**Desk globe: product brief**

**Who and why**
- For people who want a handsome ornament on a desk or shelf that they can also spin and read.
- A metal globe turns on a leaning axis on its own stand. It mates with nothing else.

**Look and map**
- Globe at least 130 mm across, in warm-coloured polished metal.
- Coastlines and a grid of 30° or closer that can be felt with a finger and won't wear off. The map is decorative.
- At any joint in the globe, lines meet within 0.5 mm and the step is at most 0.3 mm.
- Axis leans between 10° and 25° from upright.

**Size and mass**
- At most 320 mm high and 190 mm wide.
- At most 1.6 kg, for parcel post.

**Use**
- Turns endlessly both ways under 0.3 N at the equator, and stays where it stops.
- At most 1 mm of play along the axis.
- Comes out of its stand without tools, for cleaning.

**Knocks**
- A 3 N sideways push at the height of the globe's centre doesn't lift the foot.
- Rights itself from a 20° lean in any direction.
- No permanent bend from 100 N straight down on the top, or from 50 N sideways at the height of the globe's centre, with the stand held.

**Environment**
- Dry rooms, fingerprints, polished desktops that mustn't be scratched.

**Volume and cost**
- 2,000 a year, in a few batches.
- Works cost at most €60; new tooling at most €10,000.

**Maker**
- A decorative metalware firm with casting, presswork, machining, spinning, bending, cutting, joining, engraving and finishing. Outside suppliers offer etching, plating, mouldings, glass, wood, stone and standard hardware.

The designer's answer:

### What the brief loads

Spinning takes a fraction of a newton, so clumsy hands set the strength. There are three cases: 100 N down on the top, 50 N sideways at the globe's centre height, and a 3 N push that mustn't tip it. The 1.6 kg limit works against the last one, because ballast is the easy cure for tipping.

I choose a 150 mm sphere. It gives more map than the 130 mm minimum and leaves 170 mm of height for the stand.

### How to hold a sphere that must spin

| Option | Result |
|---|---|
| Pin through the lower pole only | The 100 N hand lands on the thin shell |
| Full ring through both poles | A bar stands on both sides of the map; adds about 0.14 kg |
| **Half ring, open on one side** | The hand meets the ring's end, not the shell, and one side of the map is clear |

The half ring is a 12 x 6 mm bar of 88 mm inside radius. That leaves 13 mm to the sphere for a fingertip. It sweeps 198°, so it runs 9° past each pole and leaves metal around the pole screws.

The bar stands on a short neck pointing at the sphere's centre, so the sphere sits over the middle of the base. Where the neck meets the bar fixes the lean, with no adjuster.

I set the lean at 16°. At 10° the lower pole screw would run into the column: its end would be 98 mm below the centre and 17 mm off it, while the column's top face is 95.5 mm below and 22 mm in radius. At 16° the screw clears the column by about 2 mm. A 50 mm column would touch it, so the column is 44 mm.

### A light sphere with a cut map

A brass casting with a 3 mm wall would weigh 1.3 kg even at 130 mm, before any stand. Two half shells with a 0.7 mm wall weigh about 0.42 kg at 150 mm.

Deep drawing needs a hard punch, die and blank holder, which I expect to break the tooling limit. Spinning needs one solid mandrel for both halves. A 1 mm blank leaves 0.3 mm for thinning and for turning the sphere true, so that the engraving depth is even.

Etching would give finer lines, but it needs resist on a double curve. A 1 mm ball cutter works straight from map data, at an estimated 14 minutes a globe. It cuts the meridians 0.15 mm deep and the coasts 0.2 mm, which leaves 0.5 mm of wall. The parallels are turned, 0.1 mm deep.

The rims butt at the equator over a hidden 10 x 0.5 mm band, glued 5 mm into each half. A groove 0.3 mm deep turns the joint into the equator line. A notch in each rim sets the two maps in line.

### Spinning freely without rattling

The pole holes are 6.2 mm and run on a fixed 6 mm steel axle. A nylon washer under the south pole carries the weight and keeps brass off brass. With friction coefficients of 0.25 on the washer and 0.3 in the holes, the push at the equator is (0.25 × 4.0 N × 4 mm + 0.3 × 1.2 N × 3 mm) / 75 mm = 0.07 N. Ball bearings would buy nothing.

A collared spacer screws against a shoulder at each end of the axle. The play is 150.7 between shoulders − 149.6 over the poles − 0.5 of washer = 0.6 mm. Tightening the outer screws can't change it.

Sphere, axle and spacers therefore form one unit that slides sideways into the half ring. The ring is set 0.5 mm open, and two smooth M4 cap screws draw it shut by hand. The axle then also props the ring: most of a 100 N push on the top pole goes down the axle.

### The neck is the weak section

The neck is 7 mm across (section modulus 33.7 mm³).

- Sideways push at centre height: 50 N × 95.5 mm / 33.7 = 142 MPa.
- The same push on the ring's furthest point adds twist: 50 × 91 / 67.3 = 68 MPa, or 184 MPa combined.
- 100 N on the top, 27.5 mm off centre: 82 MPa of bending.

S355 yields at 355 MPa. S235 would leave little margin, so neck and ring are S355.

The neck is brazed 5 mm into the ring. Below, a knurl pressed into the column top stops swivelling, and a nut clamps the stud down. That nut is a 70 mm hexagon standoff, and one screw through the base pulls on its far end. The column is clamped without a thread of its own.

### Standing up without ballast

A solid steel column would weigh 1.0 kg, so the column is a tube with a 2 mm wall. The base is a 122 x 5 mm steel disc on 118 mm felt.

The centre of mass is 100 mm up and 6 mm off centre, toward the ring. The base lifts at 13.4 N × 52.6 mm / 189 mm = 3.7 N. A 100 mm base with felt to match would lift at 2.6 N.

### Pieces, materials and processes

| Piece | Material | Process and what it asks |
|---|---|---|
| Shells | Brass C260 | Spin, turn, engrave, polish, lacquer; no undercut |
| Equator band | Brass C260 | Roll from strip; open hoop |
| Half ring (arc) | S355, brass plated | Roll round-edged bar, then mill seats and drill; one radius |
| Stud | S355, plated with the arc | Turn, knurl, thread |
| Spacers, cap screws | Brass C360 | Turn from bar, polish, lacquer; through thread in the spacer |
| Axle | 11SMnPb30, zinc plated | Saw bright bar, shoulder and thread the ends |
| Column tube | S235, black powder | Turn the foot, part off; square top for welding |
| Column top | S235, black powder | Turn; spigot locates it for welding |
| Base | S235, black powder | Laser cut, then turn; stock plate |
| Pad | Felt | Die cut; plain disc |

Plated steel bar should cost less than solid brass bar, and it is about twice as stiff.

Bought parts are the M5 x 70 standoff, an M5 x 20 countersunk screw and the nylon washer.

### Order of assembly

1. Glue the band into the south shell, let it cure, then glue on the north shell with a pin in both notches.
2. Pass the axle through; add the washer and both spacers.
3. Braze the stud into the arc, then polish and plate them together.
4. Weld the top to the column tube, dress the seam and powder coat.
5. Press in the stud and tighten the standoff through the tube's open foot.
6. Add the base and its screw, with thread locker.
7. Slide the sphere in and tighten the caps.
8. Stick on the felt, which hides the screw.

### Verdicts and weak spots

| Target | Verdict |
|---|---|
| Globe 130 mm or more | Met: 150 mm |
| Grid 30° or closer, felt by finger, lasting | Spacing met: 20° at most; feel and wear to be tested |
| Lines and step at the joint | To be tested |
| Lean 10° to 25° | Met: 16° |
| 320 mm high, 190 mm wide | Met: 286 and 169 mm |
| 1.6 kg | Met: 1.36 kg |
| Endless spin both ways, under 0.3 N | Met by calculation: no stops, 0.07 N |
| Stays where it stops | To be tested; the cut map is slightly uneven in mass |
| Play 1 mm | Met: 0.6 mm, or 0.8 with 0.05 mm error on each shell, the axle and the washer |
| Out without tools | To be tested; the caps are small and smooth, and the column leaves little finger room at the lower one; if bare fingers slip, the caps must be knurled, and if they don't fit, the column must be slimmer |
| 3 N push | Met: 3.7 N |
| Rights from 20° | Met: about 28° |
| 100 N down, 50 N sideways | Neck met: 82 and 184 MPa against 355; the ring is still to be worked out where the neck's hole leaves 1 mm of its 6 mm; thin shell, brazed and knurled joints to be tested |
| No scratches, fingerprints | Felt and lacquer; the plated ring and neck have no lacquer yet and need it; wear to be tested |
| €60, €10,000 tooling | Not shown: piece cost at 2,000 a year and the price of mandrel and fixtures must be worked out before release; spinning, plated steel and stock sections serve it |

- The equator groove leaves only 0.4 mm of rim, backed by the band. Under the coasts 0.5 mm is left, so a shell spun oversize ends up thinner; the spun size needs a limit on the drawing.
- The cut lines are up to 0.9 mm wide, coarser than etching.
- The caps have no locker and can work loose; if both came out, the sphere would be free. They need a lock that fingers can still undo, such as a light nylon patch on the thread, to be tried with bare fingers; it isn't in the model yet.
- A 50 N push at the very top, beyond the brief, puts about 285 MPa on the neck.
- The turned brass and the axle's steel contain lead; sales rules need checking for each market.

design.py (build123d, millimetres) builds the pieces and their assembly, and ends with product, the parts list, where each made piece names the folder of its shop programs. Its other words: bodies: what moves as one, the first standing still; joins: how the copies of a body hold; joints: a tree, each at 0 in the pose drawn; order: each copy with the way it comes from, and how far; show: about six seconds of the product at work; yearly: how many are made in a year; spec: the ratings, loads, sizes and flows of such a product.

FILE: design.py
"""Brass desk globe that spins in a half-meridian on a black column."""
from math import asin, cos, degrees, radians, sin

from build123d import *


# Sphere
globe_r, tilt = 75, 16
front_longitude = 72  # the Indian Ocean faces the front
wall = 0.7  # as turned true after spinning
pole_flat, pole_hole_d = 0.2, 6.2  # thrust face and bearing hole under each collar
band_w, band_t, band_sweep, glue_gap = 10, 0.5, 359, 0.2  # the rims butt over a glued band
notch_longitude = 240  # a notch in each rim is the datum of longitude
band_r = globe_r - wall - glue_gap
pole_z = globe_r - pole_flat
NORTH, SOUTH = 1, -1

# Map: the lines are cut by a ball cutter, wider and deeper than etched ones
cutter_r = 0.5
meridians, first_meridian = 18, 10
parallels = (15, 35, 55, 75)
parallel_depth, meridian_depth, outline_depth, seam_depth = 0.1, 0.15, 0.2, 0.3
outline_rounding = 0.4  # share of the shorter leg that a corner's radius takes
outlines = {
    # Closed coasts as longitude,latitude on this decorative map, which is stretched toward the poles
    "Africa": """8,-1 9,5 5,6 2,8 -3,6 -9,6 -14,13 -17,19 -16,27 -12,35 -6,43 2,44 9,45 12,41 18,37 22,40 27,37 29,30 32,26
        36,22 39,18 42,14 43,10 47,11 51,14 54,13 52,9 48,5 46,0 47,-5 44,-12 44,-19 42,-23 45,-26 43,-31 38,-35 37,-40
        32,-47 22,-51 17,-44 13,-34 8,-25 12,-16 11,-8 8,-1""",
    "Eurasia": """33,31 36,26 39,22 42,19 44,13 48,17 52,19 56,22 59,26 55,29 52,28 46,34 49,37 54,32 58,32 62,29 68,28 72,23
        72,17 74,12 76,12 78,16 82,19 85,21 88,26 92,27 95,24 96,21 99,21 100,16 100,10 103,4 106,4 104,9 102,15 104,17
        108,12 112,16 111,22 108,26 112,29 119,29 123,36 121,43 119,48 124,49 127,43 132,45 131,51 139,56 140,62 153,65
        157,59 164,63 174,68 180,72 160,73 135,74 105,79 80,73 60,73 42,72 25,73 12,69 4,65 11,63 16,64 19,68 25,68 24,63
        18,60 8,61 1,58 -4,56 -2,53 -8,52 -8,47 -3,46 2,50 8,53 12,49 16,46 18,49 14,52 17,54 23,47 27,49 29,45 35,44 34,39
        33,31""",
    "Madagascar": "52,-24 55,-26 56,-31 54,-36 52,-41 48,-40 46,-35 48,-30 52,-24",
    "Sri Lanka": "76,10 78,8 77,5 75,6 76,10",
    "Sumatra": "92,4 94,6 98,1 101,-4 101,-9 98,-8 95,-2 92,4",
    "Java": "100,-11 106,-12 114,-13 113,-17 107,-14 100,-13 100,-11",
    "Borneo": "103,-2 108,1 112,8 116,6 114,0 113,-7 108,-6 104,-8 103,-2",
    "Celebes": "118,1 123,3 124,1 121,-2 122,-8 118,-8 118,1",
    "Philippines": "120,24 123,23 123,17 126,12 123,8 120,12 119,18 120,24",
    "New Guinea": "127,-3 137,-4 144,-6 149,-12 147,-14 143,-11 138,-11 135,-8 128,-7 127,-3",
    "Australia": """101,-36 103,-31 109,-28 114,-23 119,-21 122,-16 127,-18 133,-16 133,-21 137,-23 140,-16 144,-25 152,-34
        152,-43 146,-50 138,-50 132,-45 123,-44 113,-48 104,-47 105,-42 101,-36""",
    # Coasts toward the far side and the poles
    "New Zealand": "173,-44 178,-48 174,-52 168,-58 165,-56 171,-50 173,-44",
    "Japan": "133,38 139,42 143,46 146,53 141,53 139,47 132,41 133,38",
    "Britain": "-8,59 -1,60 -2,65 -8,64 -8,59",
    "Greenland": "-44,66 -35,70 -22,74 -24,80 -48,81 -64,78 -54,73 -44,66",
    "America": """-80,0 -78,7 -81,10 -86,13 -92,18 -103,23 -108,31 -115,36 -123,47 -125,57 -136,64 -150,66 -162,63 -165,69
        -156,73 -130,73 -105,72 -82,72 -95,66 -82,60 -77,67 -66,66 -57,60 -66,56 -65,53 -73,49 -77,43 -80,38 -79,32 -82,32
        -84,37 -92,37 -97,33 -96,25 -91,25 -87,27 -87,21 -83,19 -82,14 -77,12 -71,17 -62,13 -53,7 -48,0 -42,-4 -35,-9 -39,-19
        -41,-28 -48,-34 -54,-43 -63,-49 -67,-57 -68,-63 -75,-59 -73,-47 -71,-34 -72,-24 -77,-17 -81,-7 -80,0""",
    "Antarctica": """0,-72 40,-70 70,-71 100,-69 140,-70 168,-73 180,-80 -150,-78 -110,-77 -75,-73 -60,-68 -58,-77 -35,-80
        -20,-74 0,-72""",
    # Main borders
    "Yemen": "44,20 46,23 49,24 53,26",
    "Iran": "52,36 48,41 49,44 46,47",
    "Afghanistan": "58,38 60,42 66,44 69,47 74,47 75,44",
    "Pakistan": "60,33 62,35 66,38 69,40 74,42 76,40 75,36",
    "China": "78,43 80,40 84,39 81,34 84,31 88,29 92,33 94,38 98,37 100,31 104,31 107,29",
    "Mongolia": "91,45 95,44 99,42 103,45",
    "Nepal": "80,32 82,28 86,27",
    "Burma": "93,28 95,31 96,34",
    "Thailand": "100,23 101,27 104,26 108,22",
    "Sudan": "11,6 14,12 17,18 22,21 26,23 31,26",
    "Gabon": "21,5 20,1 17,-3",
    "Congo": "12,-7 18,-6 22,-3 27,-4 28,-12 28,-17 36,-19",
    "Zambia": "12,-19 17,-18 22,-23 27,-25 32,-27 37,-27",
    "Mozambique": "42,-19 37,-20 38,-26",
}
dots = ((64, -18), (67, -17), (68, -20), (86, 13), (93, 8), (98, -47))  # islets

# Arc
arc_r, arc_t, arc_edge, arc_sweep = 88, 6, 1, 198
arc_w = 12  # front to back
arc_hole_d, flat_depth, flat_l, flat_runout = 4.3, 0.2, 8, 5  # each pole hole has a flat seat on both sides
stud_hole_d, stud_hole_depth = 7.1, 5  # blind, for the brazed stud
arc_open = 0.6  # degrees that the free arc stands open, so the spacers slide in with 0.5 of room
arc_outer_r = arc_r + arc_t
inner_seat, outer_seat = arc_r + flat_depth, arc_outer_r - flat_depth

# Pivots
spacer_d, collar_d, collar_t, collar_edge = 7.5, 9.5, 1.5, 0.6
cap_d, cap_h, cap_edge = 7, 6, 0.8
pivot_d, pivot_pitch, pivot_chamfer = 4, 0.7, 0.5  # ISO metric M4 on axle, spacers and cap screws
axle_d, stub_l, shank_l, shank_thread = 6, 6, 11.5, 9
relief_d, relief_l = 3, 1.5  # lets each spacer seat on the axle's shoulder
washer_d, washer_bore, washer_t = 9.5, 6.4, 0.5  # shim of 3/8 x 1/4 x 0.020 inch under the south pole
end_play = 0.6  # between turned faces
collar_z = pole_z + (washer_t + end_play) / 2
spacer_l = inner_seat - collar_z
axle_l = 2 * (collar_z + stub_l)

# Stand
base_d, base_t, base_edge = 122, 5, 1
column_d, column_h, top_edge, foot_edge = 44, 87.5, 2.5, 1
neck_d, neck_h, neck_blend = 7, 1.5, 0.5
pad_d, pad_t = 118, 1
tube_wall, top_t, spigot_play = 2, 4, 0.4
recess_d, recess_depth, coat_gap = 42, 0.7, 0.2  # the base centres the tube's spigot
boss_d, boss_h, socket_d, socket_depth = 14, 9, 8, 6  # the stud's seat in the column top
knurl_d, knurl_l, pilot_d = socket_d + 0.08, 5, socket_d - 0.1
screw_d, screw_pitch, screw_l, screw_hole_d = 5, 0.8, 20, 5.5  # ISO metric M5 on stud, tie nut and base screw
head_d, key_flats, key_depth = 2.24 * screw_d, 3, 2  # ISO 10642 countersunk head
tail_l, tail_thread, tail_chamfer = 10, 8.5, 0.6  # the stud's threaded end
tie_flats, tie_l, tie_thread = 8, 70, 10  # stock hexagon standoff, tapped at both ends
neck_l = neck_h + stud_hole_depth
tail_z = -socket_depth - tail_l
tube_bore = column_d - 2 * tube_wall
tube_l = recess_depth + column_h - top_edge
disc_d = tube_bore - spigot_play
spigot_d, spigot_l = recess_d - spigot_play, recess_depth + coat_gap
column_z = pad_t + base_t
top_z = column_z + column_h
centre_z = top_z + neck_h + arc_outer_r  # the sphere is centred over the column

UP = (Align.CENTER, Align.CENTER, Align.MIN)
DOWN = (Align.CENTER, Align.CENTER, Align.MAX)


def shell_line(inset):
    """A shell's section from pole hole to rim, inset below the outer face, with the pole down."""
    r, z = globe_r - inset, pole_z - inset
    latitude = degrees(asin(z / r))
    with BuildLine(mode=Mode.PRIVATE) as line:
        dome = CenterArc((0, 0), r, -latitude, latitude)
        Line((pole_hole_d / 2, -z), dome @ 0)
    return line.wire()


def spot(longitude, latitude, depth):
    """The cutter's centre over a place on the map."""
    a, b = radians(longitude), radians(latitude)
    return Vector(cos(a) * cos(b), sin(a) * cos(b), sin(b)) * (globe_r + cutter_r - depth)


def great_arc(start, end):
    return Edge.make_tangent_arc(start, start.cross(end).cross(start), end)


def outline_arcs(places):
    """A coast or border as great-circle arcs with rounded corners."""
    spots = [spot(*map(int, place.split(",")), outline_depth) for place in places.split()]
    closed = spots[0] == spots[-1]
    bends, arcs = [], []
    for before, here, after in zip(spots, spots[1:], spots[2:] + spots[1:2] * closed):
        reach = outline_rounding * min(here.get_angle(before), here.get_angle(after))
        start, end = (here.rotate(Axis((0, 0, 0), here.cross(there)), reach) for there in (before, after))
        bends.append(Edge.make_tangent_arc(start, before.cross(here).cross(start), end))
    start = bends[-1] @ 1 if closed else spots[0]
    for bend in bends:
        arcs += [great_arc(start, bend @ 0), bend]
        start = bend @ 1
    return arcs if closed else [*arcs, great_arc(start, spots[-1])]


def groove(arcs):
    """What the ball cutter sweeps along a chain of arcs."""
    faces = []
    for arc in arcs:
        ball = Edge.make_circle(cutter_r, Plane(arc @ 0, x_dir=arc @ 0, z_dir=arc % 0))
        faces.append(Face.revolve(ball, degrees(arc.length / arc.radius), Axis(arc.arc_center, arc.normal())))
    if arcs[0] @ 0 != arcs[-1] @ 1:
        for end, way in ((arcs[0] @ 0, -(arcs[0] % 0)), (arcs[-1] @ 1, arcs[-1] % 1)):
            nose = Edge.make_tangent_arc(end + end.normalized() * cutter_r, way, end + way * cutter_r)
            faces.append(Face.revolve(nose, 360, Axis(end, way)))
    return Solid(Shell(faces))


def shell(side):
    """Half of the sphere, with its grid and map."""
    with BuildPart() as part:
        with BuildSketch(Plane((0, 0, 0), x_dir=(1, 0, 0), z_dir=(0, side, 0))):
            with BuildLine():
                outside, inside = shell_line(0), shell_line(wall)
                add([outside, inside])
                Line(outside @ 0, inside @ 0)
                Line(outside @ 1, inside @ 1)
            make_face()
        revolve()
        meridian = groove([great_arc(spot(0, -side, meridian_depth), spot(0, side * parallels[-1], meridian_depth))])
        with PolarLocations(0, meridians, first_meridian):
            add(meridian, mode=Mode.SUBTRACT)
        for latitude in (0, *parallels):
            centre = spot(0, side * latitude, parallel_depth if latitude else seam_depth)
            with Locations((0, 0, centre.Z)):
                Torus(centre.X, cutter_r, mode=Mode.SUBTRACT)
        add([groove(outline_arcs(places)) for places in outlines.values()], mode=Mode.SUBTRACT)
        with Locations([spot(*dot, outline_depth) for dot in dots]):
            Sphere(cutter_r, mode=Mode.SUBTRACT)
        with Locations(Plane((0, 0, 0), z_dir=spot(notch_longitude, 0, 0))):
            Cylinder(cutter_r, 2 * globe_r, align=UP, mode=Mode.SUBTRACT)
    return part.part


def make_north_shell():
    return shell(NORTH)


def make_south_shell():
    return shell(SOUTH)


def make_equator_band():
    with BuildPart() as part:
        with BuildSketch(Plane.XZ):
            with Locations((band_r - band_t / 2, 0)):
                Rectangle(band_t, band_w)
        revolve(revolution_arc=band_sweep)
    return part.part


def make_arc():
    """The poles lie on Z; the place of the stud's hole sets the tilt."""
    with BuildPart() as part:
        with BuildSketch(Plane.XZ):
            with BuildLine():
                inside = CenterArc((0, 0), arc_r, -arc_sweep / 2, arc_sweep)
                outside = CenterArc((0, 0), arc_outer_r, -arc_sweep / 2, arc_sweep)
                Line(inside @ 0, outside @ 0)
                Line(inside @ 1, outside @ 1)
            make_face()
        extrude(amount=arc_w / 2, both=True)
        fillet(part.edges(), arc_edge)
        with BuildSketch(Plane.XZ):
            RectangleRounded(flat_l + 2 * flat_runout, 2 * inner_seat, flat_runout)
            with GridLocations(0, 2 * outer_seat + arc_t, 1, 2):
                Rectangle(2 * flat_l, arc_t)
        extrude(amount=arc_w, both=True, mode=Mode.SUBTRACT)
        Hole(arc_hole_d / 2)
        with Locations(Rot(0, 180 - tilt, 0) * Pos(0, 0, arc_outer_r)):
            Hole(stud_hole_d / 2, stud_hole_depth)
    return part.part


def make_spacer():
    """Tapped through: the axle is screwed into one end, the cap screw into the other."""
    with BuildPart() as part:
        Cylinder(collar_d / 2, collar_t, align=UP)
        fillet(part.edges().filter_by(GeomType.CIRCLE), collar_edge)
        Cylinder(spacer_d / 2, spacer_l, align=UP)
        Hole(pivot_d / 2)
    return part.part


def make_cap_screw():
    with BuildPart() as part:
        Cylinder(cap_d / 2, cap_h, align=UP)
        fillet(part.edges().sort_by(Axis.Z)[-1], cap_edge)
        Cylinder(pivot_d / 2, shank_l, align=DOWN)
        chamfer(part.edges().sort_by(Axis.Z)[0], pivot_chamfer)
    return part.part


def make_axle():
    """The sphere turns on it; its shoulders keep the collars apart, so that the cap screws can't pinch the sphere."""
    with BuildPart() as part:
        Cylinder(axle_d / 2, collar_z, align=UP)
        Cylinder(relief_d / 2, collar_z + relief_l, align=UP)
        with Locations((0, 0, axle_l / 2)):
            Cylinder(pivot_d / 2, stub_l - relief_l, align=DOWN)
        chamfer(part.edges().sort_by(Axis.Z)[-1], pivot_chamfer)
        mirror(about=Plane.XY)
    return part.part


def make_column_tube():
    with BuildPart() as part:
        with Locations((0, 0, spigot_l)):
            Cylinder(column_d / 2, tube_l - spigot_l, align=UP)
        fillet(part.edges().sort_by(Axis.Z)[0], foot_edge)
        Cylinder(spigot_d / 2, spigot_l, align=UP)
        Hole(tube_bore / 2)
    return part.part


def make_column_top():
    """Seats on the tube; the stud stands on the floor of its socket."""
    with BuildPart() as part:
        with BuildSketch(Plane.XZ) as profile:
            Rectangle(column_d / 2, top_t, align=(Align.MIN, Align.MAX))
            fillet(profile.vertices().group_by(Axis.X)[-1].sort_by(Axis.Y)[-1], top_edge)
            with Locations((disc_d / 2, -top_edge)):
                Rectangle(top_t, top_t, align=(Align.MIN, Align.MAX), mode=Mode.SUBTRACT)
        revolve()
        Cylinder(boss_d / 2, boss_h, align=DOWN)
        CounterBoreHole(screw_hole_d / 2, socket_d / 2, socket_depth)
    return part.part


def make_base():
    with BuildPart() as part:
        Cylinder(base_d / 2, base_t, align=UP)
        fillet(part.edges().filter_by(GeomType.CIRCLE), base_edge)
        with Locations((0, 0, base_t)):
            Hole(recess_d / 2, recess_depth)
        with Locations(Rot(180, 0, 0)):
            CounterSinkHole(screw_hole_d / 2, head_d / 2, counter_sink_angle=90)
    return part.part


def make_pad():
    with BuildPart() as part:
        Cylinder(pad_d / 2, pad_t, align=UP)
    return part.part


def make_stud():
    """The neck: brazed into the arc, clamped on its shoulder by the tie nut, and kept from turning by a straight knurl."""
    with BuildPart() as part:
        Cylinder(neck_d / 2, neck_l, align=UP)
        Cylinder(knurl_d / 2, knurl_l, align=DOWN)
        fillet(part.edges().filter_by_position(Axis.Z, 0, 0).sort_by(SortBy.RADIUS)[0], neck_blend)
        Cylinder(pilot_d / 2, socket_depth, align=DOWN)
        Cylinder(screw_d / 2, -tail_z, align=DOWN)
        chamfer(part.edges().sort_by(Axis.Z)[0], tail_chamfer)
    return part.part


def make_tie_nut():
    with BuildPart() as part:
        with BuildSketch():
            RegularPolygon(tie_flats / 2, 6, major_radius=False)
        extrude(amount=-tie_l)
        with Locations(*part.faces().filter_by(Plane.XY)):
            Hole(screw_d / 2, tie_thread)
    return part.part


def make_base_screw():
    with BuildPart() as part:
        Cylinder(screw_d / 2, screw_l, align=DOWN)
        Cone(screw_d / 2, head_d / 2, (head_d - screw_d) / 2, align=DOWN)
        with BuildSketch():
            RegularPolygon(key_flats / 2, 6, major_radius=False)
        extrude(amount=-key_depth, mode=Mode.SUBTRACT)
    return part.part


def make_thrust_washer():
    with BuildPart() as part:
        Cylinder(washer_d / 2, washer_t, align=UP)
        Hole(washer_bore / 2)
    return part.part


if __name__ == "__main__":
    axis = Location((0, 0, centre_z), (0, tilt, 0))
    globe = axis * Pos(0, 0, (washer_t - end_play) / 2) * Rot(0, 0, -90 - front_longitude)
    poles = [axis, axis * Rot(180, 0, 0)]
    spacer, cap_screw = make_spacer(), make_cap_screw()
    assembly = Compound(children=[
        Location((0, 0, pad_t)) * make_base(),  # Base-1
        Location((0, 0, 0)) * make_pad(),  # Pad-1
        Location((0, 0, column_z - recess_depth)) * make_column_tube(),  # Column tube-1
        Location((0, 0, top_z)) * make_column_top(),  # Column top-1
        Location((0, 0, pad_t), (180, 0, 0)) * make_base_screw(),  # Base screw-1
        Location((0, 0, top_z)) * make_stud(),  # Stud-1
        Location((0, 0, top_z - boss_h)) * make_tie_nut(),  # Tie nut-1
        axis * make_arc(),  # Arc-1
        axis * make_axle(),  # Axle-1
        axis * Pos(0, 0, -collar_z) * make_thrust_washer(),  # Thrust washer-1
        *[pole * Pos(0, 0, collar_z) * spacer for pole in poles],  # Spacer
        *[pole * Pos(0, 0, outer_seat) * cap_screw for pole in poles],  # Cap screw
        globe * make_north_shell(),  # North shell-1
        globe * make_south_shell(),  # South shell-1
        globe * make_equator_band(),  # Equator band-1
    ])

north = [sin(radians(tilt)), 0, cos(radians(tilt))]
south = [-v for v in north]
above, below = [0, 0, 1], [0, 0, -1]
steel, brass, black = "mild steel S235", "polished brass", "#2e2f32 paint"
m4, m5 = {"d": pivot_d, "pitch": pivot_pitch}, {"d": screw_d, "pitch": screw_pitch}

product = {
    "name": "Brass desk globe",
    "yearly": 2000,
    "pieces": {
        "North shell": {"folder": "north_shell", "material": "brass C260", "finish": brass},
        "South shell": {"folder": "south_shell", "material": "brass C260", "finish": brass},
        "Equator band": {"folder": "equator_band", "material": "brass C260", "finish": "brass"},
        "Arc": {"folder": "arc", "material": "structural steel S355", "finish": brass},
        "Stud": {"folder": "stud", "material": "structural steel S355", "finish": brass,
                 "threads": [{**m5, "male": True, "from": [0, 0, tail_z], "to": [0, 0, tail_z + tail_thread]}]},
        "Spacer": {"folder": "spacer", "material": "brass C360", "finish": brass,
                   "threads": [{**m4, "male": False, "from": [0, 0, 0], "to": [0, 0, spacer_l]}]},
        "Cap screw": {"folder": "cap_screw", "material": "brass C360", "finish": brass,
                      "threads": [{**m4, "male": True, "from": [0, 0, -shank_l], "to": [0, 0, shank_thread - shank_l]}]},
        "Axle": {"folder": "axle", "material": "free-cutting steel 11SMnPb30", "finish": "zinc steel",
                 "threads": [{**m4, "male": True, "from": [0, 0, side * axle_l / 2], "to": [0, 0, side * (collar_z + relief_l)]}
                             for side in (NORTH, SOUTH)]},
        "Column tube": {"folder": "column_tube", "material": steel, "finish": black},
        "Column top": {"folder": "column_top", "material": steel, "finish": black},
        "Base": {"folder": "base", "material": steel, "finish": black},
        "Pad": {"folder": "pad", "material": "felt", "finish": "black felt"},
        "Tie nut": {"bought": f"hexagon standoff M5 x {tie_l}, female both ends", "material": "steel", "finish": "zinc steel", "grams": 27,
                    "threads": [{**m5, "male": False, "from": [0, 0, mouth], "to": [0, 0, floor]}
                                for mouth, floor in ((0, -tie_thread), (-tie_l, tie_thread - tie_l))]},
        "Base screw": {"bought": f"ISO10642 M5x{screw_l}"},
        "Thrust washer": {"bought": "nylon shim washer 6.4 x 9.5 x 0.5", "material": "PA6", "finish": "white plastic", "grams": 0.02},
    },
    "bodies": {"stand": ["Base-1"], "globe": ["North shell-1", "South shell-1", "Equator band-1"]},
    "joins": [
        ["Column top-1", "Column tube-1", "weld"],  # TIG, dressed flush
        ["Stud-1", "Arc-1", "solder"],  # silver braze
        ["Stud-1", "Column top-1", "press"],  # knurled
        ["Equator band-1", "South shell-1", "glue"],  # epoxy
        ["Equator band-1", "North shell-1", "glue"],  # epoxy
        ["Pad-1", "Base-1", "glue"],  # self-adhesive
        ["Base screw-1", "Tie nut-1", "glue"],  # thread locker on the tightened screw
    ],
    "joints": [{"name": "spin", "type": "hinge", "on": "stand", "moves": "globe", "at": [0, 0, centre_z], "axis": north}],
    "order": [
        {"group": "sphere", "steps": [
            {"put": ["South shell-1"]},
            {"put": ["Equator band-1"], "from": north, "travel": 10},  # set to half its width by a gauge ring, and cured
            {"put": ["North shell-1"], "from": north, "travel": 10},  # the gluing jig's pin lies in both notches, so the map meets
            {"put": ["Axle-1"], "from": north, "travel": axle_l},
            {"put": ["Thrust washer-1"], "from": south, "travel": 10},
            {"put": ["Spacer-2"], "from": south, "travel": 10},
            {"put": ["Spacer-1"], "from": north, "travel": 10}]},
        {"group": "meridian", "steps": [
            {"put": ["Arc-1"]},
            {"put": ["Stud-1"], "from": below, "travel": 10}]},  # brazed over a slug in the hole, then polished and plated as one
        {"put": ["Column tube-1"]},
        {"put": ["Column top-1"], "from": above, "travel": 15},  # welded, then coated as one
        {"put": ["@meridian"], "from": above, "travel": 20},  # pressed home with a padded ram
        {"put": ["Tie nut-1"], "from": below, "travel": column_h},  # 3 Nm, by a socket at the tube's open foot
        {"put": ["Base-1"], "from": below, "travel": 10},
        {"put": ["Base screw-1"], "from": below, "travel": 25},  # 2 Nm clamps the tube between top and base
        {"put": ["@sphere"], "from": [0, -1, 0], "travel": 2 * globe_r},  # the free arc stands a little open
        {"put": ["Cap screw-2"], "from": south, "travel": 15},
        {"put": ["Cap screw-1"], "from": north, "travel": 15},  # hand tight, with a rubber grip; it draws the arc shut
        {"put": ["Pad-1"], "from": below, "travel": 10},
    ],
    "show": [{"move": {"spin": 450}, "seconds": 4.5}, {"move": {"spin": 360}, "seconds": 1.5}],
    "spec": {"size": [170, 150, 285], "grams": 1400,
             "work": [{"drive": "spin", "by": "finger", "out": "spin", "travel": 360}],
             "loads": [{"on": "Cap screw-1", "newtons": 100, "way": below},  # a hand leans on the top, or twists the arc
                       {"on": "Arc-1", "newtons": 50, "way": [0, 1, 0], "at": [arc_r + arc_t / 2, -arc_w / 2, centre_z]}]},
}
